**Hand-over note: unattended soft serve ice cream vending machine**

The customer runs kiosks in shopping centres and cinemas and can't staff them. They want a floor-standing vending machine that takes an order and payment, fills a paper cup with one flavour of soft serve, adds either of two syrups and hands the cup out.

- **Volume and price:** 200 a year, mid-priced.
- **Servings:** 80 to 100 g; at least 80 between refills. A filled cup weighs up to 0.3 kg. From payment to open hand-out: 40 s at most.
- **Cups (fixed):** 75 mm rim, 3 mm thick; 60 mm high; nesting at 8 mm; sleeves of 50.
- **Place:** a bay 1,200 mm wide with machines on both sides. At most 1,150 mm deep and 2,000 mm high, with a further 150 mm free behind. Daily service is from the front, in a 900 mm aisle.
- **Mass:** 350 kg empty at most; it is rolled into place.
- **Hand-out opening:** between 600 and 1,000 mm above the floor. A hand in it must stop whatever could hurt it.
- **Supply:** one 230 V, 16 A single-phase socket.
- **Climate:** indoors, class N, up to 32 °C. Liquid mix stays at 5 °C or below, also while the rest is stopped for washing.
- **Hygiene:** staff strip the parts that touch the mix daily, without tools. Nothing may keep running out after a power cut.
- **Payment:** notes with coin change, over the MDB vending bus, and phone codes. A touch screen for orders and a large landscape advertising screen.
- **Standard:** IEC 60335-2-75.

The maker is a sheet-metal and vending-machine shop. Tooling money covers two small moulds; there is none for press tools or casting dies.

---

## What the brief fixes

Eighty servings of 100 g are 8 kg of mix. Cups come in fifties, so the store holds two sleeves. The 40 s limit sets the axis speeds. The 900 mm aisle limits the door, and the depth limit decides how a cup travels. Washing without tools shapes everything the mix touches.

## One line of stations in front of the freezer

The cup passes four stations on a line 125 mm behind the door's face: dropper at x = 160 mm, dispensing head at 405, syrup spouts at 602 and 626, hatch at 675. The freezer stands behind them, with its hopper above the barrel, so mix runs in by gravity.

| Choice | Alternative | Why it loses |
|---|---|---|
| Straight slide | Turntable, four stations | The 180 mm nose and 144 mm dropper need 162 mm between stations: a 229 mm circle, 313 mm with the holder. There are 197 mm between door and freezer, so depth grows from 1,035 to 1,151 mm before any running clearance |
| One tall cup tube | Turret of short tubes | 99 × 8 + 60 = 852 mm of cups fits under the roof; a turret adds an indexing drive |
| Two doors | One full-width door | It would swing 968 mm into a 900 mm aisle; the 835 mm main door swings 803 mm |
| Worm reducer on the beater | One belt stage | 7.5:1 from a 63 mm pulley needs one of 472 mm; the freezer frame is 342 mm wide |
| Two refrigeration circuits | One shared compressor | Stopping it to wash the barrel would let the hopper warm |

## Parting one paper cup from a hundred

Six cams stand round the stack. A ledge on each carries the lowest rim; half a turn later a wedge enters above that rim, holds the next cup and pushes the first one off. A 120-tooth ring drives the 20-tooth cams, so 180° of cam needs 30° of ring. A 30 mm crank, 116 mm from the ring's axis, gives 2 × asin(30/116) = 30°. One motor turn drops one cup, with no reversing. The cup falls 75 mm into the holder.

## Freezing and drawing

The barrel has a 95 mm bore and holds 2 L. Three acetal blades overlap by 10 mm, sweep the wall and lift off their pins. The clear head is held by four knurled hand nuts. Its piston has slots that open to the rear, so head and piston come away from the push rod together, and the beater then pulls out forwards.

The hopper holds about 16 L: 238 × 360 × 187 mm. Its stirrer is driven from below through a standpipe, so the lid uncovers the whole tank. A mouth inside the tank, 4 mm above a full hopper, would let overfilling into the drive. This one stands 15 mm above the brim, under a cap in the lid. A fast pour of 0.5 L/s over 1.2 m of brim stands about 4 mm deep, which leaves room for thick mix, so the tank spills over before the drive gets wet.

During a draw the lift lowers the cup by 70 mm, which leaves room for the swirl. If power fails, the actuator shuts the valve in 30/15 = 2 s. At its 2.1 A peak that takes about 100 J; the buffer holds 1 kJ.

## What each axis needs and has

| Axis | Need | Drive, rated |
|---|---|---|
| Travel, 100 mm/s | 2.6 kg at 1 m/s² = 3 N, plus friction | stepper and 12 mm lead screw, 150 N |
| Lift, 25 mm/s | 1.1 kg × 9.81 = 11 N | stepper and 2 mm lead screw, 100 N; self-locking |
| Valve, 15 mm/s | 0.5 bar on 24 mm = 23 N, plus two O-rings | linear actuator, 300 N |
| Shutter, 50 mm/s | nearly shut: 9 N of spring − 4.4 N of weight (about 0.45 kg) = 4.6 N, plus friction | flat stepper and 8 mm lead screw, 15 N |
| Beater, 187 rpm | depends on the product; to be tested | 750 W at 1,400 rpm is 5.1 N m; × 7.5 × 0.85 = 33 N m |

Two 15 mm profile rails carry the carriage and one 12 mm rail the lift. The reducer's own bearings take the beater's thrust.

## Hands, coins and keys

The small shutter motor can still push 50 N at stall, so force alone doesn't protect a child's hand. A light curtain across the hatch cuts the supply of shutter, travel and lift. The shutter's thread then can't hold it off the hand by itself: its slope, 8/(π × 7) = 0.36, is about twice the friction of brass on steel. So a tension spring between the door and the shutter's arm carries the weight of 4.4 N. It has 140 coils of 0.6 mm stainless wire, 8 mm across, which give 0.02 N/mm after 1 N of initial tension. Stretched by 200 mm with the hatch open and by 400 mm with it shut, it pulls 5 and 9 N: at every height more than the weight. The curtain doesn't cut the valve's 300 N actuator: above the piston a gap, within 300 mm of the hatch, closes from 32 to 2 mm and needs a guard. Dropper and syrup pumps must join the curtain's relay. The beater runs only with the head on. Door switch and stop button also cut motion, beater and barrel compressor, while the hopper stays cold.

One lock holds both doors: its cam passes through the partition into a tongue on the payment door. The order pod overlaps the main door by 50 mm, so the payment door opens first.

## Warm air and mains current

With neighbours on both sides, air enters through the floor and leaves through the lower back. Beater 4.5 A, compressors 5.5 and 1.2 A, fan 0.6 A and about 2.2 A for the power supplies add up to 14 A.

## Making 200 a year

| Pieces | Material | Process and what it asks |
|---|---|---|
| Frame | S235 square tube, 30 × 2 and 25 × 2 | sawn, welded; solid inserts where bolts clamp |
| Skins, doors, partition | DC01, 1.2 and 1.5 mm | laser, brake, powder coat |
| Hopper, liners, freezer panels | stainless 304 | laser, brake or rolls, welding where it must be tight |
| Barrel, flanges, beater shaft | stainless 304 | barrel sawn from tube and drilled; flanges and shaft turned |
| Blades, piston, nozzle, lid, cup holder | acetal | sawn, turned or milled |
| Head | clear copolyester | milled from block |
| Dropper base and cover | ABS | the two moulds; the lever window's sides lean 5° so the halves shut |
| Drop ring, cams, change flap | PA12 | powder printing; the cams' ledge and wedge would need slides in a mould |
| Slide track, carriage | aluminium 6061 | flat bar sawn and milled; plate milled |
| Refrigerant pipes | copper | bent, brazed |
| Shutter; bezels | aluminium 5052; acrylic | laser |

Motors, reducer, guides, screws, the shutter's spring, compressors, condenser, screens, payment units and safety relays are bought.

## Cables and hoses

Door cables hang in a slack bow near each hinge axis. The lift's cable runs in a drag chain with a 28 mm bend radius, in a trough under the track. Syrup hoses run from two bottles through peristaltic pumps, so syrup stays out of the pumps' workings. The drip tray drains into a 7 L canister.

## Assembly and service

Frame and skins are welded and coated first. The freezer is built, charged and foamed on the bench, then slides in from behind. Slide, dropper and doors are also complete units. Staff refill and wash from the front; refrigeration work needs the back panels off.

## Check against the brief

| Target | Verdict |
|---|---|
| 80 servings | met: 100 cups; 8 kg of mix takes about half of the hopper's 16 L; 1.8 L of each syrup gives 80 doses of 22 mL |
| 0.3 kg filled cup | met: included in the lift's 11 N |
| 40 s | to be tested: moves take about 16 s, leaving 24 s for filling and syrup |
| 1,200 mm bay | met: 1,024 mm shut, 1,093 mm at most while the pod swings open; missed with the main door fully open |
| Depth, height | met: 1,035 of 1,150 and 1,803 of 2,000 mm, over screw heads |
| 900 mm aisle | met: 803 mm |
| 350 kg, rolled into place | estimated at 285 kg; to be weighed. It stands on four levelling casters |
| Opening at 600 to 1,000 mm | met: 665 to 865 mm |
| Hand in the hatch | missed until the valve's gap is guarded and dropper and pumps are cut too; curtain fitted; the spring outpulls the shutter's weight by 5 − 4.4 = 0.6 N or more. To be tested: stopping, and whether the shutter then stays up on its 8 mm lead without power |
| 16 A socket | met when running: about 14 A; starting surges must be worked out against the breaker's curve |
| 32 °C room, mix at 5 °C | to be tested; condenser estimated at 23 bar, with a cut-out at 28 |
| Daily strip without tools | met for barrel, head and hopper |
| Shut after a power cut | to be tested: 100 J needed, 1 kJ stored; also whether the stopped pumps pinch the syrup hoses tight |
| Payment, screens, two syrups | met: MDB note reader and coin hopper, code scanner, 20 in touch and 26 in landscape screens, two pumps |
| IEC 60335-2-75 | to be tested |
| Mid price | not costed; parts and hours must be priced before release |

Trade-offs I accept:

- The dropper suits only the specified cup.
- Whoever fills the mix can also reach the cash.
- About half a litre stays below the feed hole.

Still open:

- Fully open, the main door reaches about 230 mm past the cabinet's left side, in front of the neighbour. Its check must stop it at 90°, unless the buyer, still to be asked, allows this.
- In a power cut the spring may draw the hatch open; the shut shutter needs a latch.
- Mix poured past the brim, at about 19 L, runs over the freezer's top into the cabinet; 80 servings fill less than half of that. The top needs a raised edge and a drain.

design.py (build123d, millimetres) builds the pieces and their assembly, and ends with product, the parts list, where each made piece names the folder of its shop programs. Its other words: bodies: what moves as one, the first standing still; joins: how the copies of a body hold; joints: a tree, each at 0 in the pose drawn; stops: copies that meet at the end of a range; loops: pins that close a linkage; couples: gears, screws, belts and cables; cables: drawn only; order: each copy with the way it comes from, and how far; show: about six seconds of the product at work; along: threaded on before the wire is fixed; yearly: how many are made in a year; spec: the ratings, loads, sizes and flows of such a product; drives: what moves each axis; tools: tool points with their payload; unit: two parts of one bought reducer or screw. Part 1 of 5:

FILE: design.py
"""Soft serve vending robot: it drops a cup, fills it, adds syrup and hands it out through a hatch."""

import math
from functools import cache

from build123d import *


X, Y, Z = Vector(1, 0, 0), Vector(0, 1, 0), Vector(0, 0, 1)
BOTH = (-1, 1)
CUT = Mode.SUBTRACT
PITCH = {3: 0.5, 4: 0.7, 5: 0.8, 6: 1, 8: 1.25}  # ISO 261
CLEAR = {3: 3.4, 4: 4.5, 5: 5.5, 6: 6.6, 8: 9}  # ISO 273
COUNTERBORE, COUNTERSINK = {3: 6.5, 4: 8}, {3: 6.8}
TAPPING_CLEAR, TAPPING_PILOT = 4.8, 3.3  # ST4.2 tapping screws
SMALL_CLEAR, SMALL_PILOT = 3.4, 2.3  # ST2.9 tapping screws
CLINCH_HOLE = {4: 5.4, 5: 6.4, 6: 8.7}
GROMMET_HOLE, SMALL_GROMMET_HOLE, LEAD_IN = 48, 24, 0.6


def at(point, way=Z, across=None):
    """A seat: its z axis points along way, out of the face that a screw's head bears on."""
    return Location(Plane(origin=point, z_dir=way, x_dir=across))


def grid(us, vs):
    return [(u, v) for u in us for v in vs]


def square(w, h=None):
    return grid((-w / 2, w / 2), (-(h or w) / 2, (h or w) / 2))


def polar(radius, angle):
    return radius * math.cos(math.radians(angle)), radius * math.sin(math.radians(angle))


def placed(frame, seats):
    return [frame * s for s in seats]


def raised(seats, by):
    return [s * Pos(0, 0, by) for s in seats]


def within(frame, seats):
    return placed(frame.inverse(), seats)


# Cabinet, from its front left corner on the floor
WIDTH, DEPTH, HEIGHT = 1000, 950, 1800
SKIN, WALL, EDGE_R = 1.2, 1.5, 3
EDGE_BREAK = 0.3  # laser-cut metal is brush deburred on both sides, in the flat; its edges are drawn square
HINGE_PLATE_T = 5
SKIRT_Z, ROOF_Z, FRONT_Y = 71, HEIGHT - HINGE_PLATE_T, 36
FRONT_LIP, REAR_LIP = 26, 55
TUBE, TUBE_WALL, TUBE_R = 30, 2, 3  # frame
FRAME_X = (SKIN + TUBE / 2, WIDTH - SKIN - TUBE / 2)
FRAME_Y = (FRONT_Y + SKIN + TUBE / 2, DEPTH - 2 * SKIN - TUBE / 2)
BASE_Z, TOP_Z = 105, ROOF_Z - SKIN - TUBE / 2
FLOOR_Z = BASE_Z + TUBE / 2
SHELF_Z, SHELF_T = 352, 2
POST_GAP = 1.5  # between each post and its notch in floor and shelf
BEARER_Z, BEARER_X = SHELF_Z - SHELF_T - TUBE / 2, (250, 560)
POST_L, FRAME_DEEP = TOP_Z - BASE_Z - TUBE, FRAME_Y[1] - FRAME_Y[0] + TUBE
SIDE_RAIL_Y, SIDE_RAIL_L = FRONT_Y + SKIN + EDGE_R, FRAME_DEEP - 2 * EDGE_R
CROSS_RAIL_L, BEARER_L = FRAME_X[1] - FRAME_X[0] - TUBE, FRAME_Y[1] - FRAME_Y[0] - TUBE
PARTITION_X, PARTITION_LIP, PARTITION_BACK = 826, 20, 310
BACK_JOINT_Z = 934
CASTER_PLATE, CASTER_PLATE_T, CASTER_HOLES, CASTER_FLANGE = 80, 8, 58, 4.5
CASTER_H = BASE_Z - TUBE / 2 - CASTER_PLATE_T
CASTERS = [Pos(x, y, CASTER_H) for x, y in grid((42, WIDTH - 42), (175, 890))]
CASTER_SCREWS = [at((x, y, -CASTER_FLANGE), -Z) for x, y in square(CASTER_HOLES)]
BACK_SCREWS = [at((x, DEPTH, z), Y) for x, z in grid((45, WIDTH - 45), (140, 520, 900, 970, 1350, 1730))]
VENT_L, VENT_W, VENT_PITCH = 60, 7, (68, 16)
# Air comes in through the floor and its filter, rises through the shelf and leaves through the condenser and the lower back
INTAKE, FILTER_SIZE, AIRWAY, AIRWAYS = (150, 410), (220, 590, 3), (100, 500, 15), ((88, 600), (785, 600))
BREAKER = at((872, 190, 820), -Y, X)  # just inside the payment door
BREAKER_SCREWS = [BREAKER * Pos(0, s * 72, 2) for s in BOTH]
INLET = at((880, DEPTH, 220), Y, X)
INLET_SCREWS = [INLET * Pos(s * 21, 0, 3) for s in BOTH]

# Doors and hinges
DOOR_DEEP, DOOR_Z = 28, (70, ROOF_Z - 2)
SEAM_X, SEAM = 835, 3
PIVOT_X, PIVOT_Y = 15, 17
PIVOTS = [(PIVOT_X, PIVOT_Y), (WIDTH - PIVOT_X, PIVOT_Y)]
HINGE_T, HINGE_FOOT_Z, HINGE_LEAF_Z, HINGE_BACK, HINGE_WIDE = 4, 66.5, 125, 118, 90
HINGE_BOLT_Y, INSERT_D, INSERT_HOLE = (78, 104), 12, 12.2
HINGE_BOLTS = [at((x, y, BASE_Z), way) for x, way in ((-HINGE_T, -X), (WIDTH + HINGE_T, X)) for y in HINGE_BOLT_Y]
TOP_BOLTS = [at((x, y, HEIGHT)) for x, y in grid(FRAME_X, HINGE_BOLT_Y)]
HINGE_PIN = [(0, -3), (4.6, -3), (4.95, -2.65), (4.95, 0), (5.97, 0), (5.97, 17), (5.2, 19), (0, 19)]
HINGE_BOSS = [(7.5, 0), (9.2, 0), (9.5, 0.3), (9.5, 19.5), (9, 20), (7.5, 20), (7, 19.5), (7, 0.5)]
BOSSES = [at((x, y, z), way) for x, y in PIVOTS for z, way in ((DOOR_Z[0] + WALL, Z), (DOOR_Z[1] - WALL, -Z))]
STIFFENER_Z, STIFFENER_X, STIFFENER_H = (420, 1228), (40, 770), 18
LAMP = at((303, WALL + STIFFENER_H, STIFFENER_Z[1]), Y, X)
LAMP_SCREWS = [LAMP * Pos(s * 235, 0, 2) for s in BOTH]

# Sponge strips close both doors all round; heights are from the doors' middle
DOOR_MID = sum(DOOR_Z) / 2
SEAL_W, SEAL_SQUEEZE, SEAL_Z, SEAL_X, HINGE_SEAL_W = 16, 3, 847.5, 32, 10
DOOR_POST_X, MULLION_W, FRAME_STRIP_H = 20.5, 20, 31
HINGE_SIDES = [Pos(0, 0, DOOR_MID), Pos(WIDTH, 0, DOOR_MID) * Rot(0, 180, 0)]
DOOR_ENDS = [Pos(WIDTH / 2, 0, DOOR_MID) * Rot(0, a, 0) for a in (0, 180)]

# Door checks: a link on each door, whose far screw runs in a slot under the frame and ends the swing
MAIN_OPEN, PAYMENT_OPEN = 105, 90
CHECK_T, LINK_T, LINK_W, CHECK_GAP, CHECK_PIN, CHECK_SHOULDER = 3, 6, 20, 0.5, 8, 4
LINK_Z = TOP_Z - TUBE / 2 - CHECK_T - CHECK_GAP - LINK_T
KEYHOLE, KEYHOLE_D = 45, 14  # the far screw is hooked in from below, so far beyond its place with the door shut
CHECKS = {  # the door's pivot and swing, the pin on the door, the link's length, a point of the slot and its direction
    "long": (PIVOTS[0], -MAIN_OPEN, (235, 20), 380, (0, 81), X),
    "short": (PIVOTS[1], PAYMENT_OPEN, (885, 20), 200, (870, 0), Y)}


def check_ends(name, opened=0):
    """The link's ends on the door and in the slot, with the door opened by that share of its swing."""
    pivot, swing, pin, length, line, way = CHECKS[name]
    near = Vector(pivot) + (Vector(pin) - Vector(pivot)).rotate(Axis.Z, swing * opened)
    foot = Vector(line) + way * (near - Vector(line)).dot(way)
    return near + Z * LINK_Z, foot + way * math.sqrt(length**2 - (near - foot).length ** 2) + Z * LINK_Z


LINKS = {name: at(check_ends(name)[0], Z, check_ends(name)[1] - check_ends(name)[0]) for name in CHECKS}
CHECK_SCREWS = [LINKS[name] * seat for name in CHECKS for seat in (Rot(180, 0, 0), Pos(CHECKS[name][3], 0, LINK_T))]

# Fittings of the main door, each from its middle on the door's face
DISPLAY, DISPLAY_BEZEL, DISPLAY_VIEW = Pos(422, 0, 1512), (612, 486, 26), (534, 386)
DISPLAY_STUDS = [at((x, WALL, z), Y) for x, z in square(480, 442)]
WINDOW, WINDOW_FRAME, WINDOW_VIEW = Pos(303, 0, 931), (552, 482, 18), (518, 448, 6)
WINDOW_OPENING = (WINDOW_VIEW[0] + 4, WINDOW_VIEW[1] + 4, WINDOW_VIEW[2] + 2)
GLASS, GLASS_T, GASKET_T, RETAINER_T = (540, 470, 6), 5, 2, 1
RETAINER_STUDS = [at((x, WALL, GLASS[1] / 2 + 17), Y) for x in (-210, 0, 210)]
RETAINERS = [WINDOW, WINDOW * Rot(0, 180, 0)]
HATCH, HATCH_FRAME, HATCH_VIEW = Pos(675, 0, 765), (148, 235, 20), (116, 199, 8)
FRAME_T = 3
SHUTTER_W, SHUTTER_Z, SHUTTER_Y, SHUTTER_T, SHUTTER_STROKE, SOFT_EDGE = 140, (-91, 150), 2, 3, 200, 12  # the metal ends 9 above the sill
GUIDE_X, GUIDE_W, GUIDE_T, GUIDE_L, GUIDE_MID = 63, 20, 10, 484, 120
REBATE_X, REBATE_Y = SHUTTER_W / 2 + 0.3, SHUTTER_Y + SHUTTER_T + 0.3
GUIDE_SECTION = [(REBATE_X, WALL), (GUIDE_X + GUIDE_W, WALL), (GUIDE_X + GUIDE_W, WALL + GUIDE_T), (GUIDE_X, WALL + GUIDE_T), (GUIDE_X, REBATE_Y), (REBATE_X, REBATE_Y)]
GUIDE_STUDS = [at((GUIDE_X + 13.5, WALL, z), Y, X) for z in (-SHUTTER_STROKE, 0, SHUTTER_STROKE)]
GUIDES = [HATCH * Pos(0, 0, GUIDE_MID) * Rot(0, a, 0) for a in (0, 180)]
STOP_H = 12
STOP_STUDS = [at((s * 45, WALL, 0), Y) for s in BOTH]
STOPS = [HATCH * Pos(0, 0, z) for z in (SHUTTER_Z[0] - SOFT_EDGE - STOP_H / 2, SHUTTER_Z[1] + SHUTTER_STROKE + STOP_H / 2)]
SHUTTER_SCREW_Y, SHUTTER_NUT_Z, SHUTTER_MOTOR_Z, SHUTTER_MOTOR_L, SHUTTER_LEAD = 30, 140, 368, 22, 8
SHUTTER_SCREWS = [at((s * 36, SHUTTER_Y, SHUTTER_NUT_Z - 22), -Y) for s in BOTH]
SHUTTER_MOTOR = at((0, SHUTTER_SCREW_Y, SHUTTER_MOTOR_Z), -Z, X)
SHUTTER_NUT = Pos(0, SHUTTER_SCREW_Y, SHUTTER_NUT_Z)
SHUTTER_MOTOR_STUDS = [at((s * 32, WALL, SHUTTER_MOTOR_Z + 20), Y) for s in BOTH]
SPRING_X, SPRING_Y, SPRING_Z = 51, 35, SHUTTER_NUT_Z + 500  # the shutter's spring is 100 long when free, 300 with the hatch open and 500 with it shut
CURTAIN_H, CURTAINS = 200, [HATCH * Pos(s * 92, 0, -8) for s in BOTH]  # its field begins 8 below the sill
CURTAIN_STUDS = [at((0, WALL, s * (CURTAIN_H / 2 + 12)), Y) for s in BOTH]
DOOR_BOX = at((795, WALL, 1030), Y, X)
DOOR_BOX_STUDS = [DOOR_BOX * Pos(0, s * 46, 0) for s in BOTH]
LOCK, LOCK_BARREL, CAM_Y, CAM_T, CAM_W, CAM_L, CAM_SQUARE, CAM_WASHER_T = Pos(808, 0, 1180), 19, 49, 6, 24, 64, 8, 1
TONGUE_X, TONGUE_T, CAM_PLAY, CAM_RAMP = 856, 3, 0.4, 4

# Fittings of the payment door
PAY_X = (SEAM_X + SEAM + WIDTH) / 2
POD, POD_SIZE, POD_VIEW, POD_DEEP = Pos(901, 0, 1488), (232, 562, 22), (178, 478), 75
POD_SCREWS = [at((PAY_X - POD.position.X + x, WALL, z), Y) for x, z in square(100, 440)]
VESA_SCREWS = [at((x, WALL, z), Y) for x, z in square(100)]  # VESA 100
POD_STANDOFF, POD_CABLE_Z = 40, -120
READER, READER_MOUTH = Pos(PAY_X, 0, 1068), (112, 90, 8)
READER_STUDS = [at((x, WALL, z), Y) for x, z in square(104, 112)]
SCANNER, SCANNER_FRAME, SCANNER_VIEW = Pos(PAY_X, 0, 855), (74, 78, 12), (42, 46, 3)
SCANNER_STUDS = [at((s * 38, WALL, 0), Y) for s in BOTH]
CHANGE, CHANGE_FRAME, CHANGE_VIEW = Pos(PAY_X, 0, 460), (112, 110, 16), (68, 56, 4)
CHANGE_STUDS = [at((s * 50, WALL, 0), Y) for s in BOTH]
FLAP_Y, FLAP_Z, FLAP_L, FLAP_W, CHANGE_DEEP = 4.2, 33, 60.5, 72, 52
COIN_HOPPER = CHANGE * Pos(0, 0, 150)
COIN_HOPPER_STUDS = [at((x, WALL, z), Y) for x, z in square(104, 150)]

# The line of stations
CUP_Y, DROP_X, HEAD_X, SPOUT_X = 125, 160, 405, (602, 626)

# Freezer, from the middle of the barrel's mouth
PISTON_Y = -40
FREEZER = Pos(HEAD_X, CUP_Y - PISTON_Y, 888)
FZ_BASE_T, FZ_TUBE, FZ_HALF, FZ_TOP, FZ_FRONT, FZ_BACK = 3, 25, 171, 400, 60, 760
FZ_FLOOR = SHELF_Z - FREEZER.position.Z + FZ_BASE_T
FZ_POST_X, FZ_POST_L = FZ_HALF - FZ_TUBE / 2, FZ_TOP - FZ_TUBE - FZ_FLOOR
BULKHEAD_Y, BULKHEAD_T = 302, 5
FZ_POST_Y = (FZ_FRONT + WALL + FZ_TUBE / 2, BULKHEAD_Y + BULKHEAD_T / 2, FZ_BACK - FZ_TUBE / 2)
FZ_RAIL_L, FZ_BAR_L, FZ_BAR_T = FZ_BACK - FZ_FRONT - WALL, 2 * (FZ_HALF - FZ_TUBE), 10
FZ_SCREW_Z, CONDENSER_SCREW_Z, FZ_TOP_SCREW_Y = (-470, -200, -115, 160, 250), (-500, -200), (110, 410, 710)
FZ_FACE_SCREW_Z = FZ_SCREW_Z[1:3]
FZ_SIDE_T = 1
FZ_PANEL_X = FZ_HALF + FZ_SIDE_T + WALL
FZ_SIDE_SCREWS = [at((s * (FZ_HALF + FZ_SIDE_T), y, z), s * X) for s in BOTH for y, z in grid(FZ_POST_Y[1:], FZ_SCREW_Z)]
FZ_FRONT_SCREWS = [*[at((s * FZ_PANEL_X, FZ_POST_Y[0], z), s * X) for s in BOTH for z in FZ_SCREW_Z[:3]],
                   *[at((s * FZ_POST_X, FZ_FRONT, z), -Y) for s in BOTH for z in FZ_FACE_SCREW_Z]]
FASCIA_SCREWS = [at((s * (FZ_PANEL_X + SKIN), FZ_POST_Y[0], z), s * X) for s in BOTH for z in FZ_SCREW_Z[3:]]
FZ_TOP_SCREWS = [at((s * FZ_POST_X, y, FZ_TOP + WALL)) for s in BOTH for y in FZ_TOP_SCREW_Y]
FZ_BOLTS = [at((x, y, FZ_FLOOR)) for x, y in grid((-195, 195), (220, 690))]
FZ_PORT_Y, FZ_PORT_Z, FZ_PANEL_PORT = 620, 20, (100, 200)
NOSE_W, NOSE_Z, NOSE_Y = 180, (-95, 126), 0.5
HEAD_SWITCH, HEAD_MAGNET = at((30, 2, 58), Y), at((30, 0, 58), -Y)  # the beater runs only with the head on
HEAD_SWITCH_PORT = at((HEAD_SWITCH.position.X, FZ_FRONT + WALL, 105), Y)
HEAD_SWITCH_HOLE, MAGNET_HOLE = 6.2, 6.1
FASCIA_Y, FASCIA_Z = -100, (127, 297)
TOUCH_PANEL, TOUCH_SIZE, TOUCH_CASE = Pos(0, FASCIA_Y, 190), (330, 108), (220, 80)
PANEL_SCREWS = [at((104 * (k - 1.5), -4, -49), -Y) for k in range(4)]
BARREL_BORE, BARREL_D, JACKET_D, BARREL_WALL = 95, 101, 116, 3  # 2 L
BARREL_Y, JACKET_Y, FEED_Y = (6, 296), (11, 236), 264
SPIRAL_WIRE, SPIRAL_PITCH, SPIRAL_TURNS, SPIRAL_Y = 4.4, 28, 6, 40
SPIRAL_R = (BARREL_D + JACKET_D - 2 * BARREL_WALL) / 4
INLET_Y, OUTLET_Y, JACKET_PORTS = 27, 222, (6.45, 12.8)
FRONT_FLANGE = [(48, 0), (59.5, 0), (60, 0.5), (60, 2), (82, 2), (82, 11), (51.1, 11), (50.6, 10.5), (50.6, 6), (47.5, 6), (47.5, 0.5)]
REAR_FLANGE = [(51.1, -9), (86, -9), (86, 0), (34.98, 0), (34.98, 8.5), (34.5, 9), (11, 9), (10.5, 8.5), (10.5, -4), (12.5, -6), (50.6, -6), (50.6, -8.5)]
REDUCER_RECESS, REDUCER_FLANGE_T = 70, 12  # NMRV050 output flange, 70 H8; the rear flange's spigot centres in it
LEAK_Y, LEAK_Z, LEAK_HOLE = 335, -60, 14  # what passes the rear seal runs out of the reducer's bell
ALONG_BARREL = at((0, 0, 0), Y, X)
DRIVE_BOLTS = [at((x, BULKHEAD_Y + BULKHEAD_T + REDUCER_FLANGE_T, z), Y) for x, z in (polar(75, 45 + 90 * k) for k in range(4))]
HEAD_STUDS = [at((x, JACKET_Y[0], z), Y) for x, z in square(100)]
HEAD_W, HEAD_T, HEAD_RIB, HEAD_DEEP, HEAD_EAR = 132, 24, 56, 62, 16
PISTON_BORE, PORT_D, PORT_Z, DRAW_STROKE, DRAW_PIN_Z, BUSH_D = 24, 16, -35, 30, 75, 18
FORK_W, FORK_Z, FORK_DEEP, HOOK_W = 10.4, HEAD_W / 2 + 1, 6, 5.2  # the piston's slots for the push rod and its pin
HEAD_RING, HEAD_CORD = 104, 3.5
PISTON_RING_Z = (-49, -15)
PISTON = [(0, -55), (10.9, -55), (11.9, -54), *[p for z in PISTON_RING_Z for p in ((11.9, z - 1.7), (10, z - 1.7), (10, z + 1.7), (11.9, z + 1.7))],
          (11.9, 87), (10.9, 88), (0, 88)]
NOZZLE_WAY, NOZZLE_STEP, NOZZLE_SEAT, RUN_OUT = 20, 4, 23.6, 1
NOZZLE = [(0, -10), (9, -10), (9.95, -9), (9.95, NOZZLE_STEP), (11.7, NOZZLE_STEP), (11.7, 9.5), (11.2, 10), (8, 10), (8, -7), (0, -7)]
HAND_NUT = [(0, 0), (8.5, 0), (9, 0.5), (9, 8), (7.5, 9.5), (7.5, 30), (10, 33), (10, 46), (8, 48), (0, 48)]
HAND_NUT_THREAD, KNURL_Z = 23, (33, 46)
BEATER_BUSH = [(6.1, -10), (8.5, -10), (9.03, -9), (9.03, 0), (12, 0), (12, 2), (6.6, 2), (6.1, 1.5)]
BEATER_SHAFT = [(0, -9), (5.3, -9), (5.98, -8), (5.98, 2.3), (9.5, 2.3), (10, 2.8), (10, 327), (9, 330), (9, 352), (6, 356), (0, 356)]
SQUARE, SQUARE_FROM = 14, 330
SPIDER_Y, FLIGHT_R, FLIGHT_D = (22, 150, 278), 40, 8
FLIGHT_PITCH = SPIDER_Y[-1] - SPIDER_Y[0]
BLADE_Y, BLADE_L, BLADE_PITCH, BLADE_LAG = (58, 132, 206), 84, 54, 98  # they overlap by 10, each so many degrees behind a flight
BLADE_PINS, BLADE_PIN_L, BLADE_PIVOT, BLADE_PLAY = (8, 10), 50, 41, 1  # unequal pins, so that a blade goes on one way only
BLADE_PIN_HOLES, PUSHER_PIN_HOLE = (7.96, 9.96), 3.97
BLADE_SECTION = [(31, -8.5), (43.5, -8.5), (45, 6), (41.9, 22.3), (41.3, 22.2), (31, 8.5)]
SEAL_LIP = [(9.8, 0), (14, 0), (14, 7), (21, 17), (18, 17), (11.5, 9), (9.8, 9)]  # the bell as it is moulded, before the flange presses it back
SPIDER_T = 5
PUSHER_Y, PUSHER_T = 3, 12
SOCKET_Y, WHEEL_Y, WHEEL_L, WORM_X, WORM_RATIO = 332, 408, 92, 50, 7.5  # NMRV050
SOCKET_SQUARE, SOCKET_DEEP, SOCKET_THREAD = SQUARE + 0.2, BEATER_SHAFT[-1][1] - SOCKET_Y + 0.3, 19
DRIVE_SOCKET = [(10.1, 0), (17, 0), (18, 1), (18, 30), (12.49, 30), (12.49, 120.5), (11.5, 121.5), (0, 121.5), (0, SOCKET_DEEP + 3), (SOCKET_SQUARE / 2, SOCKET_DEEP + 3), (SOCKET_SQUARE / 2, 3)]
KEY_L, KEY_W, KEY_FLOOR = 50, 8, 8.5
CAP_SPIGOT, CAP_Y = 58, WHEEL_Y + WHEEL_L / 2 - 2
MOTOR_FLANGE_Z = -100
BEATER_MOTOR = Pos(WORM_X, WHEEL_Y, MOTOR_FLANGE_Z)
MOTOR_BOLTS = [at((*polar(50, 45 + 90 * k), 9)) for k in range(4)]  # IEC 80 B14
ACTUATOR_EYE_Z, ACTUATOR_CASE_Z, CLEVIS_T = 272, 252, 4
CLEVISES = [Pos(0, 0, ACTUATOR_EYE_Z) * Rot(0, a, 0) for a in (0, 180)]
CLEVIS_BOLTS = [at((x, FZ_FRONT - CLEVIS_T, 0), -Y) for x in (25, 48)]
TANK_W, TANK_Y, TANK_Z = 240, (125, 485), 180
HOPPER_FOAM = 28
FEED_PIPE_D, FEED_PIPE_WALL, FEED_PIPE_Z, FEED_HOLE = 22, 1.5, 48, 22.2
FEED_TUBE = [(6, -25), (8.4, -25), (9.35, -23), (9.35, -16), (7.95, -16), (7.95, -13.2), (9.35, -13.2), (9.35, 0), (11, 0), (11, 199.5), (10.5, 200), (6, 200)]
LID, LID_SIZE, LID_T, LID_LIP = Pos(0, sum(TANK_Y) / 2, FZ_TOP + WALL), (TANK_W - 2 * SKIN, TANK_Y[1] - TANK_Y[0]), 8, 4
# The stirrer is driven from below, through a standpipe that ends above the tank's brim; heights are from the underside of its foot
STIRRER, STIRRER_PLATE_T, STIRRER_PLATE = Pos(0, 400, 137), 3, (84, 50, 8)
STIRRER_STUDS = [at((s * 32, 0, STIRRER_PLATE_T), -Z) for s in BOTH]
STANDPIPE_D, STANDPIPE_WALL, STANDPIPE_TOP, STANDPIPE_HOLE = 22, 2.5, 280, 5
STANDPIPE_SEAT, STANDPIPE_SEAT_L = 18, 13  # reamed H7 for the 14 x 18 flanged bush
STIRRER_SHAFT = [(0, 1), (6.5, 1), (7, 1.5), (7, 293), (6, 294), (0, 294)]
STIRRER_BORE, TANG_W, TANG_Z = (6, 15), 8, 284
LID_CAP, LID_CAP_D, LID_CAP_TOP = Pos(0, STIRRER.position.Y - LID.position.Y, 0), 40, 36  # over the stirrer's upper end
AGITATOR_D, AGITATOR_WALL, AGITATOR_Z, AGITATOR_CAP_T = 28, 1.5, 53, 8
PROBES = {"Barrel probe": at((BARREL_D / 2, FEED_Y, 0), X), "Hopper probe": at((60, 200, TANK_Z), -Z), "Level probe": at((-60, 200, TANK_Z), -Z)}
COMPRESSOR, SMALL_COMPRESSOR = Pos(-45, 170, FZ_FLOOR), Pos(-35, 500, FZ_FLOOR)
COMPRESSOR_STUDS = [at((*polar(85, a), 0)) for a in (90, 210, 330)]
SMALL_COMPRESSOR_STUDS = [at((x, y, 0)) for x, y in square(170, 70)]
ACCUMULATOR, SUCTION_Z, DISCHARGE_Z, SMALL_STUB_Z, SMALL_STUB_Y = (50, OUTLET_Y), -230, -220, -350, 540
CONDENSER_Y, PIPE_Z, SOCKET_DEPTH = 690, -170, 8
LIQUID_X, DISCHARGE_X, SMALL_DISCHARGE_X, COIL_X = -125, COMPRESSOR.position.X, 0, 90
CONDENSER_STUBS = [(LIQUID_X, 6.35), (DISCHARGE_X, 9.52), (SMALL_DISCHARGE_X, 6.35), (COIL_X, 6.35)]
CONDENSER_SCREWS = [at((s * FZ_POST_X, FZ_BACK + WALL, z), Y) for s in BOTH for z in CONDENSER_SCREW_Z]
SERVICE_PORTS = [Pos(50, 245, DISCHARGE_Z), Pos(-45, 460, SMALL_STUB_Z)]  # to test, evacuate and charge each circuit
PRESSURE_PORT = Pos(-75, 195, DISCHARGE_Z)
CAPACITOR, CAPACITOR_D, CAPACITOR_L, CAPACITOR_CAP_L, CAPACITOR_STUD_L = at((-105, BULKHEAD_Y, -85), -Y), 50, 120, 25, 16
FAN = at((0, CONDENSER_Y, -380), -Y, X)
FAN_SCREWS = [at((x, y, 3)) for x, y in square(250)]
VALVE_Y, VALVE_PORT, DRIER_L = 105, 17, 94
VALVES = [Pos(LIQUID_X, VALVE_Y, 0), at((COIL_X, SMALL_STUB_Y, PIPE_Z), -Y, Z)]
STUB_Y = CONDENSER_Y - 10
COIL_Z = TANK_Z - 6.35 / 2
LOOP_Z = -460  # a hanging loop in each of the big compressor's pipes takes its shaking
PIPES = {  # outside diameter, wall, bend radius, corners
    "discharge": (9.52, 0.8, 20, [(DISCHARGE_X, y, z) for y, z in ((COMPRESSOR.position.Y, DISCHARGE_Z), (COMPRESSOR.position.Y, -160), (255, -160), (255, LOOP_Z),
                                                                  (345, LOOP_Z), (345, PIPE_Z), (STUB_Y, PIPE_Z))]),
    "liquid": (6.35, 0.8, 15, [(LIQUID_X, VALVE_Y, -VALVE_PORT), (LIQUID_X, VALVE_Y, PIPE_Z), (LIQUID_X, STUB_Y - DRIER_L, PIPE_Z)]),
    "inlet": (6.35, 0.8, 11, [(-55.5, INLET_Y, 0), (-80, INLET_Y, 0), (-80, VALVE_Y, 0), (LIQUID_X + VALVE_PORT, VALVE_Y, 0)]),
    "suction": (12.7, 1, 26, [(55.5, OUTLET_Y, 0), *[(125, y, z) for y, z in ((OUTLET_Y, 0), (130, 0), (130, LOOP_Z), (OUTLET_Y, LOOP_Z), (OUTLET_Y, SUCTION_Z))], (70, OUTLET_Y, SUCTION_Z)]),
    "small discharge": (6.35, 0.8, 15, [(SMALL_DISCHARGE_X, SMALL_STUB_Y, SMALL_STUB_Z), (SMALL_DISCHARGE_X, SMALL_STUB_Y, PIPE_Z), (SMALL_DISCHARGE_X, STUB_Y, PIPE_Z)]),
    "coil": (6.35, 0.8, 20, [(COIL_X, SMALL_STUB_Y, PIPE_Z + VALVE_PORT),
                             *[(k * COIL_X / 3, y, COIL_Z) for k, y in ((3, SMALL_STUB_Y), (3, 150), (1, 150), (1, 460), (-1, 460), (-1, 150), (-3, 150), (-3, SMALL_STUB_Y))],
                             (-COIL_X, SMALL_STUB_Y, SMALL_STUB_Z)])}
LINK_L = STUB_Y - DRIER_L - SMALL_STUB_Y - VALVE_PORT

# Cup slide, from the travel screw's axis under the dropper
SLIDE = Pos(DROP_X, 187, 480)
SLIDE_FOOT_Z, SLIDE_CUP_Y = SHELF_Z - SLIDE.position.Z, CUP_Y - SLIDE.position.Y
TRAVEL, TRAVEL_LEAD, LIFT, LIFT_LEAD = (-8, 552), 12, (-100, 20), 2
CARRIAGE_W, CARRIAGE_Y, CARRIAGE_Z, PAD_H = 70, (-24, -16), (-96, 135), 3
TRACK_X = (TRAVEL[0] - CARRIAGE_W / 2 - PAD_H, TRAVEL[1] + CARRIAGE_W / 2 + PAD_H)
RAIL_Y, RAIL_Z, TRACK_BACK, TRACK_HALF, RAIL_L = 12, 40, 24, 52, 630
TRACK_SECTION = [(RAIL_Y, -TRACK_HALF), (TRACK_BACK, -TRACK_HALF), (TRACK_BACK, TRACK_HALF), (RAIL_Y, TRACK_HALF), (RAIL_Y, 28), (18, 24), (18, -24), (RAIL_Y, -28)]
TRACK_MID = sum(TRACK_X) / 2
RAILS = [Pos(TRACK_MID, RAIL_Y, s * RAIL_Z) for s in BOTH]
RAIL_SCREWS = [at((60 * k, -9.7, 0), -Y) for k in range(-5, 6)]  # HGR15
END_T, BEARING_D, BEARING_WAY = 10, 21.98, 18  # N7 seat for a bearing 608
END_PLATES = [at((TRACK_X[0], 0, 0), -X, Y), at((TRACK_X[1], 0, 0), X, Y)]
END_SCREWS = [at((18, s * RAIL_Z, END_T)) for s in BOTH]
NEMA23, NEMA17, CAP_T, MOTOR_SPACER, SPACER_TUBE = 47.14, 31, 2, 34, (8, 1.2)
TRAVEL_MOTOR_Z = END_T + CAP_T + MOTOR_SPACER
TRAVEL_MOTOR_SCREWS = [at((x, y, TRAVEL_MOTOR_Z + 5)) for x, y in square(NEMA23)]
END_PADS = [at((-20, s * 40, 0)) for s in BOTH]
FEET = [Pos(x, 0, 0) for x in (2, TRAVEL[1] - 10)]
FOOT_W, FOOT_T, FOOT_BACK, FOOT_BOLT_Y = 40, 3, 79, (43, 70)
FOOT_SCREWS = [at((0, TRACK_BACK + FOOT_T, s * RAIL_Z), Y) for s in BOTH]
FOOT_BOLTS = [at((0, y, SLIDE_FOOT_Z + FOOT_T)) for y in FOOT_BOLT_Y]
# The drag chain's lower run lies in a trough on the shelf, from its fixed end toward the dropper
CHAIN_Y, CHAIN_H, CHAIN_R, CHAIN_END_L, TROUGH_X = 5, 12, 28, 24, (-75, 258)
CHAIN_ENDS = [Pos(272, CHAIN_Y, SLIDE_FOOT_Z), Pos(-8, CHAIN_Y, SLIDE_FOOT_Z + 2 * CHAIN_R + 2)]
CHAIN_SCREWS = [at((0, s * 11.5, 2)) for s in BOTH]
CHAIN_BRACKET_SCREWS = [at((CHAIN_ENDS[1].position.X + s * 9, CARRIAGE_Y[1] + 2, -86), Y) for s in BOTH]
COVER_Z = 72
COVER_SCREWS = [at((0, 8, COVER_Z + 1))]
STATION_SENSORS = [at((x, 16, TRACK_HALF), Z, Y) for x in (16, HATCH.position.X - DROP_X + 12)]  # 2.3 from the upper block
BLOCK_SCREWS = [at((x, CARRIAGE_Y[0] + 4.4, s * RAIL_Z + z), -Y) for s in BOTH for x, z in square(26)]
NUT_BLOCK_SCREWS = [at((x, CARRIAGE_Y[0] + 4.4, z), -Y) for x, z in square(26, 32)]
NUT_BLOCK_L, NUT_BORE = 40, 22.1
TRAVEL_NUT_SCREWS = [at((NUT_BLOCK_L / 2 + 5, 0, s * 16), X) for s in BOTH]
LIFT_SCREW_Y, LIFT_MOTOR_Z, LIFT_BLOCK_Z, LIFT_MID, LIFT_RAIL_Z = -59, -47, (58, 106), 80, 43.5
LIFT_MOTOR_L = 40
LIFT_BLOCK_Y, LIFT_BLOCK_W = (-75, CARRIAGE_Y[0] - 13), 60
LIFT_RAIL_SCREWS = [at((0, CARRIAGE_Y[0] - 3.5, LIFT_RAIL_Z + 25 * k), -Y) for k in range(-3, 4)]  # MGN12
LIFT_BLOCK_SCREWS = [at((x, LIFT_BLOCK_Y[1] - 22, LIFT_MID + z), -Y) for x, z in square(20)]
LIFT_BRACKET_SCREWS = [at((s * 29, CARRIAGE_Y[0] - 2, -66), -Y) for s in BOTH]
LIFT_PADS = [at((s * 25, -50, LIFT_MOTOR_Z + 2), -Z) for s in BOTH]
LIFT_STOP = at((11, CARRIAGE_Y[0], LIFT_MID + LIFT[1] + 45.4 / 2 + 8.5 / 2), -Y)
LIFT_SENSOR = at((-21.5, CARRIAGE_Y[0], -15), -Y, X)  # 2 from the guide's block
LIFT_MOTOR, LIFT_NUT = Pos(0, LIFT_SCREW_Y, LIFT_MOTOR_Z), Pos(0, LIFT_SCREW_Y, LIFT_BLOCK_Z[1])
NEMA17_SCREWS = [at((x, y, 2)) for x, y in square(NEMA17)]
T8_NUT_SCREWS = [at((s * 8, 0, 3.5)) for s in BOTH]
SLEEVE_Y, SLEEVE_Z = (-95, -27), (60, 246)
SLEEVE_SCREWS = [at((s * (LIFT_BLOCK_W / 2 + SKIN), -48, LIFT_MID + z), s * X) for s in BOTH for z in (0, 19)]
HOLDER = Pos(0, SLIDE_CUP_Y, SLEEVE_Z[1])
HOLDER_PROFILE = [(0, 0), (30, 0), (31, 1), (37, 36), (42, 44), (42, 46), (39.5, 46), (34, 37), (28.6, 7), (24, 7), (24, 3), (0, 3)]
HOLDER_SCREWS = [at((s * 15, 0, 3)) for s in BOTH]

# Cup dropper, from the cup's axis on its shelf
DROPPER = Pos(DROP_X, CUP_Y, 852)
CUP_RIM, CUP_FOOT, CUP_H, CUP_PITCH, CUPS, RIM_Z = 75, 56, 60, 8, 100, 13
DROPPER_D, DROPPER_H, SKIRT_D, DROP_SHELF_T, CUP_TUBE_D, CUP_TUBE_WALL, CUP_TUBE_L = 144, 36, 92, 3, 84, 2, 794
MODULE, RING_TEETH, CAM_TEETH, GEAR_Z = 1, 120, 20, (4.3, 9.8)
CAM_CIRCLE = MODULE * (RING_TEETH - CAM_TEETH) / 2
CAMS = [Rot(0, 0, 60 * k) * Pos(CAM_CIRCLE, 0, 0) * Rot(0, 0, 180) for k in range(6)]
CRANK_Y, CRANK_R = 116, 30
RING_SWING = 2 * math.degrees(math.asin(CRANK_R / CRANK_Y))
LEVER_ANGLE = 90 - RING_SWING / 2
CRANK = Pos(0, CRANK_Y, 3) * Rot(0, 0, LEVER_ANGLE - 90)
DROP_MOTOR = Pos(0, CRANK_Y, -DROP_SHELF_T)
GEARMOTOR_SCREWS = [at((*polar(15.5, 120 * k + 90), 3)) for k in range(3)]
DROPPER_SCREWS = [at((*polar(52, a), 7)) for a in (30, 150, 270)]
DROP_SENSOR = CRANK * Pos(CRANK_R + 13.5, -17, -3)

# Chamber
LEFT_LINER_Y, RIGHT_LINER_Y, LINER_TOP, LINER_LIP = 290, 270, 1650, 28
LEFT_LINER_X, RIGHT_LINER_X = (SKIN, HEAD_X - FZ_PANEL_X - 5.5), (HEAD_X + FZ_PANEL_X + 5.5, PARTITION_X)
CUP_SENSOR = at((DROP_X - 32, LEFT_LINER_Y - DROP_SHELF_T, DROPPER.position.Z - 71), -Y, -Z)  # looks at the cup just above the holder
LINER_STUDS = [at((SKIN, LEFT_LINER_Y + 17, z), X) for z in (700, 1150, 1600)]
LINER_FOOT_SCREWS = [at((x, y + 17, SHELF_Z + WALL)) for x, y in ((60, LEFT_LINER_Y), (195, LEFT_LINER_Y), (640, RIGHT_LINER_Y), (740, RIGHT_LINER_Y))]
LINER_SIDE_SCREWS = [at((PARTITION_X - WALL, RIGHT_LINER_Y + 17, z), -X) for z in (700, 1150, 1600)]
DROP_SHELF_SCREWS = [at((DROP_X + x, LEFT_LINER_Y - DROP_SHELF_T, DROPPER.position.Z + z), -Y) for x, z in grid((-55, 45), (-25, -65))]
STAY, CUP_WINDOW = Pos(DROP_X, CUP_Y, 1648), (77, 470, 10, 515)  # the window's width, length, corner and height on the tube
STAY_SCREWS = [at((s * 35, LEFT_LINER_Y - CUP_Y - WALL, -20), -Y) for s in BOTH]
SPOUT_D, SPOUT_Z, SPOUT_R, SPOUT_END = 12, 1000, 70, 893
SPOUT = (SPOUT_D, 1.5, SPOUT_R, [(0, RIGHT_LINER_Y - CUP_Y + 30, 0), (0, 0, 0), (0, 0, SPOUT_END - SPOUT_Z)])
SPOUTS = [Pos(x, CUP_Y, SPOUT_Z) for x in SPOUT_X]
SPOUT_PLATE = Pos(sum(SPOUT_X) / 2, RIGHT_LINER_Y, SPOUT_Z)
SPOUT_SCREWS = [at((0, -3, s * 24), -Y) for s in BOTH]
SPOUT_TIP = [(2, -18), (4, -18), (4, -12), (8, -6), (8, 10), (6.05, 10), (6.05, 0), (2, 0)]
PUMPS = [at((x, RIGHT_LINER_Y, 1230), -Y, X) for x in (650, 760)]
PUMP_SCREWS = [at((s * 36, 0, 3)) for s in BOTH]
SYRUP_SHELF, SYRUP_SHELF_T = Pos(705, RIGHT_LINER_Y, 1330), 2
SYRUP_SHELF_SCREWS = [at((x, -SYRUP_SHELF_T, -20), -Y) for x in (-90, 0, 90)]
BOTTLES = [SYRUP_SHELF * Pos(s * 55, -70, 0) for s in BOTH]
STOP_BUTTON = at((705, RIGHT_LINER_Y, 1612), -Y, X)
SERVICE_KEY = at((612, RIGHT_LINER_Y, 1612), -Y, X)
DOOR_SENSOR = at((PARTITION_X, 52, 1400), -X, -Z)
DOOR_MAGNET = at((SEAM_X - WALL, 18, DOOR_SENSOR.position.Z - 7), -X, -Y)  # 6 from the switch
LINER_PORTS = [at((55, LEFT_LINER_Y, 730), -Y), at((785, RIGHT_LINER_Y, 400), -Y), at((705, RIGHT_LINER_Y, 1150), -Y)]
SHELF_PORT = at((880, 860, SHELF_Z))
TRAY, TRAY_SIZE, DRAIN_D, DRAIN_WALL = Pos(430, 106, SHELF_Z), (680, 108, 20), 16, 1
CANISTER, CANISTER_SIZE = Pos(TRAY.position.X, 150, FLOOR_Z + SKIN), (300, 160, 25)
LEAK_PAN = Pos(660, 150, FLOOR_Z + SKIN)

# Electrical plate, from its lower rear corner
PLATE_SIZE, PLATE_STANDOFF = (540, 600), 22
PLATE = at((WIDTH - SKIN - PLATE_STANDOFF, 890, 1080), -X, -Y)
PLATE_STUDS = [at((u, v, -PLATE_STANDOFF)) for u, v in grid((60, PLATE_SIZE[0] - 60), (-13, PLATE_SIZE[1] + 13))]
UNITS = {  # width, height, depth, places
    "Mains filter": (60, 50, 35, [(60, 50)]),
    "24 V supply": (215, 115, 30, [(135, 250)]),
    "12 V supply": (129, 97, 30, [(400, 250)]),
    "Stepper driver": (98, 75, 34, [(100, 390), (260, 390), (420, 390)]),
    "Computer": (170, 110, 40, [(120, 520)]),
    "MDB adapter": (50, 70, 25, [(262, 515)])}
DIN_RAIL, DIN_RAIL_L = Pos(320, 100, 0), 420
DIN_SCREWS = [at((s * (DIN_RAIL_L / 2 - 12), 0, 1)) for s in BOTH]
DIN_UNITS = {"Terminal block": (62, 50, 45, [-170]), "Current transducer": (22.5, 75, 80, [-120]), "Contactor": (45, 75, 80, [-80, -30, 20]),
             "Buffer": (60, 75, 80, [80]), "Stop relay": (45, 75, 80, [142]), "Hatch relay": (22.5, 75, 80, [180])}
GUARD_U, GUARD_V, GUARD_H, GUARD_T, COMB_W, COMB_PITCH = (5, 535), (5, 320), 90, 2, 10, 20
GUARD_SCREWS = [at((u, v, GUARD_H + GUARD_T)) for u, v in grid((16, 524), (18, 300))]
BOARD, BOARD_SIZE, BOARD_T, BOARD_R = Pos(390, 520, 8.5), (160, 100), 1.6, 3
BOARD_HOLES = square(BOARD_SIZE[0] - 10, BOARD_SIZE[1] - 10)
BOARD_PLUGS = {"computer": (-56, 42), "door": (-26, 42), "payment": (4, 42), "dropper": (30, 42), "stop": (54, 42),
               "supply": (-58, -41), "steppers": (-30, -42), "slide": (-2, -42), "coils": (20, -42), "freezer": (42, -42), "syrup": (61, -42), "stirrer": (72, 0)}

# Earth studs of the electrical plate, the cabinet, both doors and both back panels, with the thickness of each sheet
EARTHS = [(PLATE * at((222, 22, 0), Z, -X), WALL), (at((930, 700, SHELF_Z), Z, -Y), SHELF_T),
          *[(at((x, PIVOT_Y, DOOR_Z[1] - WALL), -Z, way), WALL) for x, way in ((60, X), (895, X))],
          *[(at((900, DEPTH - SKIN, z), -Y, Z), SKIN) for z in (800, 1020)]]
EARTH_SEATS = [seat for seat, _ in EARTHS]
SERRATED_T, LUG_T, LUG_L, LUG_WIRE_Z = 1, 0.8, 17, 2.4


def nutted(studs):
    return [s * Pos(0, 0, grip) for seats, grip in studs for s in seats]


def bare(studs):
    return [s * Pos(0, 0, -WALL) for seats, _ in studs for s in seats]


def unit_screws(name):
    w, _, _, places = UNITS[name]
    return [at((u + s * (w / 2 + 7), v, 2)) for u, v in places for s in BOTH]


# Flush studs that are pressed into the doors before they are coated, with the thickness that each nut holds
MAIN_STUDS = [(placed(DISPLAY, DISPLAY_STUDS), 2), ([r * s for r in RETAINERS for s in RETAINER_STUDS], RETAINER_T), (placed(HATCH, SHUTTER_MOTOR_STUDS), 2),
              ([c * s for c in CURTAINS for s in CURTAIN_STUDS], 3), (DOOR_BOX_STUDS, 2)]
SHUTTER_STUDS = [([GUIDES[0] * GUIDE_STUDS[0], *placed(GUIDES[1], GUIDE_STUDS)], GUIDE_T),  # they end short of the light curtain's beams
                 ([p * s for p in STOPS for s in STOP_STUDS], GUIDE_T)]
LONG_SHUTTER_STUDS = [(placed(GUIDES[0], GUIDE_STUDS[1:]), GUIDE_T + 6)]  # above the curtain's field; they hold the end switches too
PAY_STUDS = [(placed(READER, READER_STUDS), 3), (placed(SCANNER, SCANNER_STUDS), 2), (placed(CHANGE, CHANGE_STUDS), SKIN), (placed(COIN_HOPPER, COIN_HOPPER_STUDS), 2)]


# Features. A sketch for axis "x" is drawn in (y, z), for "y" in (x, z) and for "z" in (x, y).

def slab(x0, x1, y0, y1, z0, z1, mode=Mode.ADD):
    with Locations(((x0 + x1) / 2, (y0 + y1) / 2, (z0 + z1) / 2)):
        Box(abs(x1 - x0), abs(y1 - y0), abs(z1 - z0), mode=mode)


def prism(axis, sketch, start, end, mode=Mode.ADD):
    plane, way = {"x": (Plane.YZ, X), "y": (Plane.XZ, Y), "z": (Plane.XY, Z)}[axis]
    extrude(Pos(way * start) * (plane * sketch), amount=end - start, dir=way, mode=mode)


def rods(seats, d, z0, z1, mode=Mode.ADD):
    with Locations(*raised(seats, (z0 + z1) / 2)):
        Cylinder(d / 2, abs(z1 - z0), mode=mode)


def rod(d, z0, z1, seat=Location(), mode=Mode.ADD):
    rods([seat], d, z0, z1, mode)


def holes(seats, d, z0=-10, z1=10):
    rods(seats, d, z0, z1, CUT)


def hole(d, z0, z1, seat=Location()):
    rods([seat], d, z0, z1, CUT)


def blind_taps(seats, m, face, depth):
    holes(seats, m, face - depth, face)
    holes(seats, m - PITCH[m], face - depth - 2.5 * PITCH[m], face)


def lead_in(d, seat):
    """A chamfer at the mouth of a bore; the seat looks out of the face."""
    with Locations(seat * Pos(0, 0, -LEAD_IN / 2)):
        Cone(d / 2, d / 2 + LEAD_IN, LEAD_IN, mode=CUT)


def rounded(w, h, r=0, centres=((0, 0),)):
    with BuildSketch() as s:
        with Locations(*centres):
            RectangleRounded(w, h, r) if r else Rectangle(w, h)
    return s.sketch


def slots(length, width, centres, angle=0):
    with BuildSketch() as s:
        SlotOverall(length, width, rotation=angle)
    return Sketch([Pos(*c) * s.face() for c in centres])


def polygon(points, radii=()):
    """A closed outline; radii pairs corners with their rounding."""
    with BuildSketch() as s:
        with BuildLine():
            Polyline(*points, close=True)
        make_face()
        for corner, r in radii:
            fillet(s.vertices().sort_by_distance(Vector(corner))[0], r)
    return s.sketch


def hexagon(flats):
    with BuildSketch() as s:
        RegularPolygon(flats / 2, 6, major_radius=False)
    return s.sketch


def turned(profile):
    revolve(Plane.XZ * polygon(profile), Axis.Z)


def bent_section(points, t, r=None):
    """Folded sheet, with right angles; points run along the face that is the outside of the first bend."""
    points, r = [Vector(p) for p in points], r or t
    ways = [(b - a).normalized() for a, b in zip(points, points[1:])]
    turns = [a.cross(b).Z for a, b in zip(ways, ways[1:])]
    inward = [Z.cross(w) * t * turns[0] for w in ways]
    other = [p + v for p, v in zip(points, [inward[0], *(a + b for a, b in zip(inward, inward[1:])), inward[-1]])]
    radii = [pair for p, q, turn in zip(points[1:], other[1:], turns) for pair in zip((p, q), (r + t, r) if turn * turns[0] > 0 else (r, r + t))]
    return polygon(points + other[::-1], radii)


def fold(axis, points, t, start, end, r=None):
    prism(axis, bent_section(points, t, r), start, end)


def pan(plane, w, h, deep, t, r=None):
    """A face on the plane with four flanges along its normal, which close to 0.2 at the corners."""
    bend = t + (r or t)
    for across, span, length, gap in ((plane.x_dir, w, h, 0), (plane.y_dir, h, w, t + 0.2)):
        end = Plane(plane.origin, x_dir=across, z_dir=across.cross(plane.z_dir))
        extrude(end * bent_section([(-span / 2, deep), (-span / 2, 0), (span / 2, 0), (span / 2, deep)], t, r), amount=length / 2 - bend, both=True)
        extrude(end * rounded(t, deep - bend, 0, [(s * (span - t) / 2, (deep + bend) / 2) for s in BOTH]), amount=length / 2 - gap, both=True)


def bent_tube(d, wall, r, corners):
    corners = [Vector(c) for c in corners]
    with BuildPart() as p:
        with BuildLine() as path:
            start = corners[0]
            for a, b, c in zip(corners, corners[1:], corners[2:]):
                into, out = (b - a).normalized(), (c - b).normalized()
                Line(start, b - into * r)
                TangentArc(b - into * r, start := b + out * r, tangent=into)
            Line(start, corners[-1])
        with BuildSketch(Plane(corners[0], z_dir=corners[1] - corners[0])):
            Circle(d / 2)
            Circle(d / 2 - wall, mode=CUT)
        sweep(path=path.wire())
    return p.part


def wound_rod(d, radius, pitch, height):
    with BuildPart() as p:
        with BuildLine() as path:
            helix = Helix(pitch, height, radius)
        with BuildSketch(Plane(helix @ 0, z_dir=helix % 0)):
            Circle(d / 2)
        sweep(path=path.wire(), is_frenet=True)
    return p.part


def square_tube(size, length, pierced=(), d=0):
    with BuildPart() as p:
        prism("z", rounded(size, size, TUBE_R), 0, length)
        prism("z", rounded(size - 2 * TUBE_WALL, size - 2 * TUBE_WALL, TUBE_R - TUBE_WALL), 0, length, CUT)
        if pierced:
            holes(pierced, d, -size, size)
    return p.part


def round_tube(d, wall, length, pierced=()):
    with BuildPart() as p:
        rod(d, 0, length)
        hole(d - 2 * wall, 0, length)
        for seat, size in pierced:
            hole(size, 0, d, seat)
    return p.part


def make_ring(bore, outside, width):
    return round_tube(outside, (outside - bore) / 2, width)


def frame(outside, inside, y0, y1):
    with BuildPart() as p:
        prism("y", rounded(*outside), y0, y1)
        prism("y", rounded(*inside), y0, y1, CUT)
    return p.part

def gear_outline(teeth, thin, tip=1.0, root=1.25):
    """Involute teeth of 20 degrees, the first on +x; thin is taken off each tooth's thickness."""
    pitch = MODULE * teeth / 2
    base = pitch * math.cos(math.radians(20))
    involute = lambda r: math.tan(a := math.acos(min(base / r, 1))) - a
    half = lambda r: math.degrees((math.pi * MODULE / 2 - thin) / (2 * pitch) + involute(pitch) - involute(r))
    low, high = pitch - root * MODULE, pitch + tip * MODULE
    radii = (max(low, base), pitch, high)
    with BuildSketch() as s:
        with BuildLine(mode=Mode.PRIVATE) as tooth:
            for side in BOTH:
                ThreePointArc(*[polar(r, side * half(r)) for r in radii])
                if low < base:
                    Line(polar(low, side * half(low)), polar(base, side * half(base)))
            Line(polar(high, -half(high)), polar(high, half(high)))
            Line(polar(low, half(low)), polar(low, 360 / teeth - half(low)))
        make_face([Rot(0, 0, 360 * k / teeth) * e for k in range(teeth) for e in tooth.edges()])
    return s.sketch


# Cabinet

def make_post():
    return square_tube(TUBE, POST_L)


def make_side_rail():
    return square_tube(TUBE, SIDE_RAIL_L, [at((0, 0, y - SIDE_RAIL_Y), X) for y in HINGE_BOLT_Y], INSERT_HOLE)


def make_hinge_insert():
    """Welded through both walls of a tube and dressed flush, so that the bolt of a hinge or of the slide's foot clamps solid steel."""
    with BuildPart() as p:
        rod(INSERT_D, 0, TUBE)
        hole(6, 0, TUBE)
    return p.part


def make_cross_rail():
    return square_tube(TUBE, CROSS_RAIL_L)


def make_bearer():
    return square_tube(TUBE, BEARER_L)


def make_slide_bearer():
    return square_tube(TUBE, BEARER_L, [at((0, 0, SLIDE.position.Y + y - FRAME_Y[0] - TUBE / 2), X) for y in FOOT_BOLT_Y], INSERT_HOLE)


def make_frame_strip():
    """It brings the frame's front level with the sides' lips, for the seal above or below the doors."""
    with BuildPart() as p:
        edge = SEAL_Z + SEAL_W
        slab(FRONT_LIP - WIDTH / 2, WIDTH / 2 - FRONT_LIP, FRONT_Y, FRONT_Y + SKIN, edge - FRAME_STRIP_H, edge)
    return p.part


def make_mullion():
    with BuildPart() as p:
        slab(PARTITION_X, PARTITION_X + MULLION_W, FRONT_Y, FRONT_Y + SKIN, DOOR_MID - SEAL_Z - SEAL_W + FRAME_STRIP_H, SHELF_Z - SHELF_T)
    return p.part


def make_caster_plate():
    with BuildPart() as p:
        prism("z", rounded(CASTER_PLATE, CASTER_PLATE, 6), 0, CASTER_PLATE_T)
        holes(CASTER_SCREWS, 6, -20, 0)
    return p.part


def deck(z0, z1):
    """A sheet across the frame, notched round the posts."""
    prism("z", rounded(CROSS_RAIL_L + 2 * TUBE - 1, FRAME_DEEP, 0, [(WIDTH / 2, sum(FRAME_Y) / 2)]), z0, z1)
    prism("z", rounded(TUBE + 2 * POST_GAP, TUBE + 2 * POST_GAP, 0, grid(FRAME_X, FRAME_Y)), z0, z1, CUT)


def make_floor():
    with BuildPart() as p:
        deck(FLOOR_Z, FLOOR_Z + SKIN)
        prism("z", slots(VENT_L, VENT_W, vents(INTAKE[0], INTAKE[1] - 17.5 * VENT_PITCH[1], 3, 36)), FLOOR_Z, FLOOR_Z + SKIN, CUT)
    return p.part


def make_canister_guide():
    """Pushed home between its arms, the canister stands with its neck under the drain."""
    with BuildPart() as p:
        x, y = CANISTER_SIZE[0] / 2 + 2 + WALL, CANISTER_SIZE[1] / 2 + WALL
        fold("z", [(-x, -40), (-x, y), (x, y), (x, -40)], WALL, 0, 25)
    return p.part


def make_shelf():
    with BuildPart() as p:
        deck(SHELF_Z - SHELF_T, SHELF_Z)
        holes(placed(FREEZER, FZ_BOLTS), CLINCH_HOLE[6])
        holes([SLIDE * f * b for f in FEET for b in FOOT_BOLTS], CLEAR[6])
        holes(placed(SLIDE * CHAIN_ENDS[0], CHAIN_SCREWS), SMALL_PILOT)
        holes([FREEZER * Pos(0, LEAK_Y, FZ_FLOOR)], LEAK_HOLE)
        prism("z", rounded(*AIRWAY, AIRWAYS), SHELF_Z - SHELF_T, SHELF_Z, CUT)
        holes(LINER_FOOT_SCREWS, TAPPING_PILOT)
        holes([SHELF_PORT], GROMMET_HOLE)
        holes(EARTH_SEATS[1:2], 4)
        holes([TRAY], DRAIN_D + 2)
    return p.part


def make_roof():
    with BuildPart() as p:
        prism("z", rounded(WIDTH - 2 * SKIN, FRAME_DEEP, EDGE_R + 0.2, [(WIDTH / 2, sum(FRAME_Y) / 2)]), ROOF_Z - SKIN, ROOF_Z)
        holes(TOP_BOLTS, CLEAR[6])
    return p.part


def side_panel(x, inward):
    fold("z", [(x + inward * FRONT_LIP, FRONT_Y), (x, FRONT_Y), (x, DEPTH - SKIN), (x + inward * REAR_LIP, DEPTH - SKIN)], SKIN, SKIRT_Z, ROOF_Z, EDGE_R)
    holes(HINGE_BOLTS, CLEAR[6])
    holes(BACK_SCREWS, TAPPING_PILOT)


def make_left_side():
    with BuildPart() as p:
        side_panel(0, 1)
        holes(LINER_STUDS, 4)
    return p.part


def make_right_side():
    with BuildPart() as p:
        side_panel(WIDTH, -1)
        holes(placed(PLATE, PLATE_STUDS), 6)
    return p.part


def cam_slot(low, ramp, side):
    """A slot for the lock's cam, about the lock's axis. One edge is a ramp between two heights, which draws a door home against its seal."""
    ramped, plain = (CAM_Y + CAM_T / 2 + s * side * (CAM_T / 2 + CAM_PLAY) for s in (1, -1))
    top, wide = CAM_W / 2 + 2, ramped + side * CAM_RAMP
    points = [(plain, top), (plain, low), (wide, low), (wide, ramp[0]), (ramped, ramp[1]), (ramped, top)]
    return polygon(points, [(points[k], 1) for k in (0, 1, 2, 5)])


def make_partition():
    with BuildPart() as p:
        fold("z", [(PARTITION_X + PARTITION_LIP, FRONT_Y), (PARTITION_X, FRONT_Y), (PARTITION_X, PARTITION_BACK)], WALL, SHELF_Z, TOP_Z - TUBE / 2)
        prism("x", Pos(0, LOCK.position.Z) * cam_slot(-CAM_L - 4, (-14, 2), -1), PARTITION_X, PARTITION_X + WALL, CUT)
        holes([*LINER_SIDE_SCREWS, DOOR_SENSOR], TAPPING_PILOT)
    return p.part


def make_breaker_bracket():
    with BuildPart() as p:
        x, y, z = BREAKER.position
        fold("z", [(PARTITION_X + WALL, y + 35), (PARTITION_X + WALL, y), (x + 34, y)], WALL, z - 85, z + 85)
        holes(BREAKER_SCREWS, TAPPING_PILOT)
    return p.part


def vents(x, z, columns, rows):
    return grid([x + VENT_PITCH[0] * (k - (columns - 1) / 2) for k in range(columns)], [z + VENT_PITCH[1] * k for k in range(rows)])


def back_panel(edge, joint):
    """A flat panel whose edge at the joint is folded inward between the sides' lips."""
    fold("x", [(DEPTH, edge), (DEPTH, joint), (DEPTH - 14, joint)], SKIN, REAR_LIP + 5, WIDTH - REAR_LIP - 5)
    slab(2, WIDTH - 2, DEPTH - SKIN, DEPTH, edge, joint + math.copysign(2 * SKIN, edge - joint))
    holes(BACK_SCREWS, TAPPING_CLEAR)
    holes(EARTH_SEATS[4:], 4)


def make_lower_back():
    with BuildPart() as p:
        back_panel(SKIRT_Z, BACK_JOINT_Z)
        prism("y", slots(VENT_L, VENT_W, vents(HEAD_X, 377, 4, 23)), DEPTH - SKIN, DEPTH, CUT)
        prism("y", rounded(32.4, 24.4, 2, [(INLET.position.X, INLET.position.Z)]), DEPTH - SKIN, DEPTH, CUT)  # IEC 60320 C20
        holes(INLET_SCREWS, TAPPING_PILOT)
    return p.part


def make_upper_back():
    with BuildPart() as p:
        back_panel(ROOF_Z, BACK_JOINT_Z + 1)
    return p.part


def make_left_hinge_bracket():
    with BuildPart() as p:
        under = HINGE_FOOT_Z - HINGE_T
        fold("y", [(-HINGE_T, HINGE_LEAF_Z), (-HINGE_T, under), (HINGE_WIDE, under)], HINGE_T, FRONT_Y + 2, HINGE_BACK)
        toe = [(HINGE_T, FRONT_Y + 2), (HINGE_T, 2), (HINGE_WIDE, 2), (HINGE_WIDE, FRONT_Y + 2)]
        prism("z", polygon(toe, [(c, 5) for c in toe[1:3]]), under, HINGE_FOOT_Z)
        holes([Pos(*PIVOTS[0], under)], 10)
        holes(HINGE_BOLTS, CLEAR[6])
    return p.part


def make_right_hinge_bracket():
    with BuildPart() as p:
        mirror(make_left_hinge_bracket(), Plane.YZ.offset(WIDTH / 2))
    return p.part
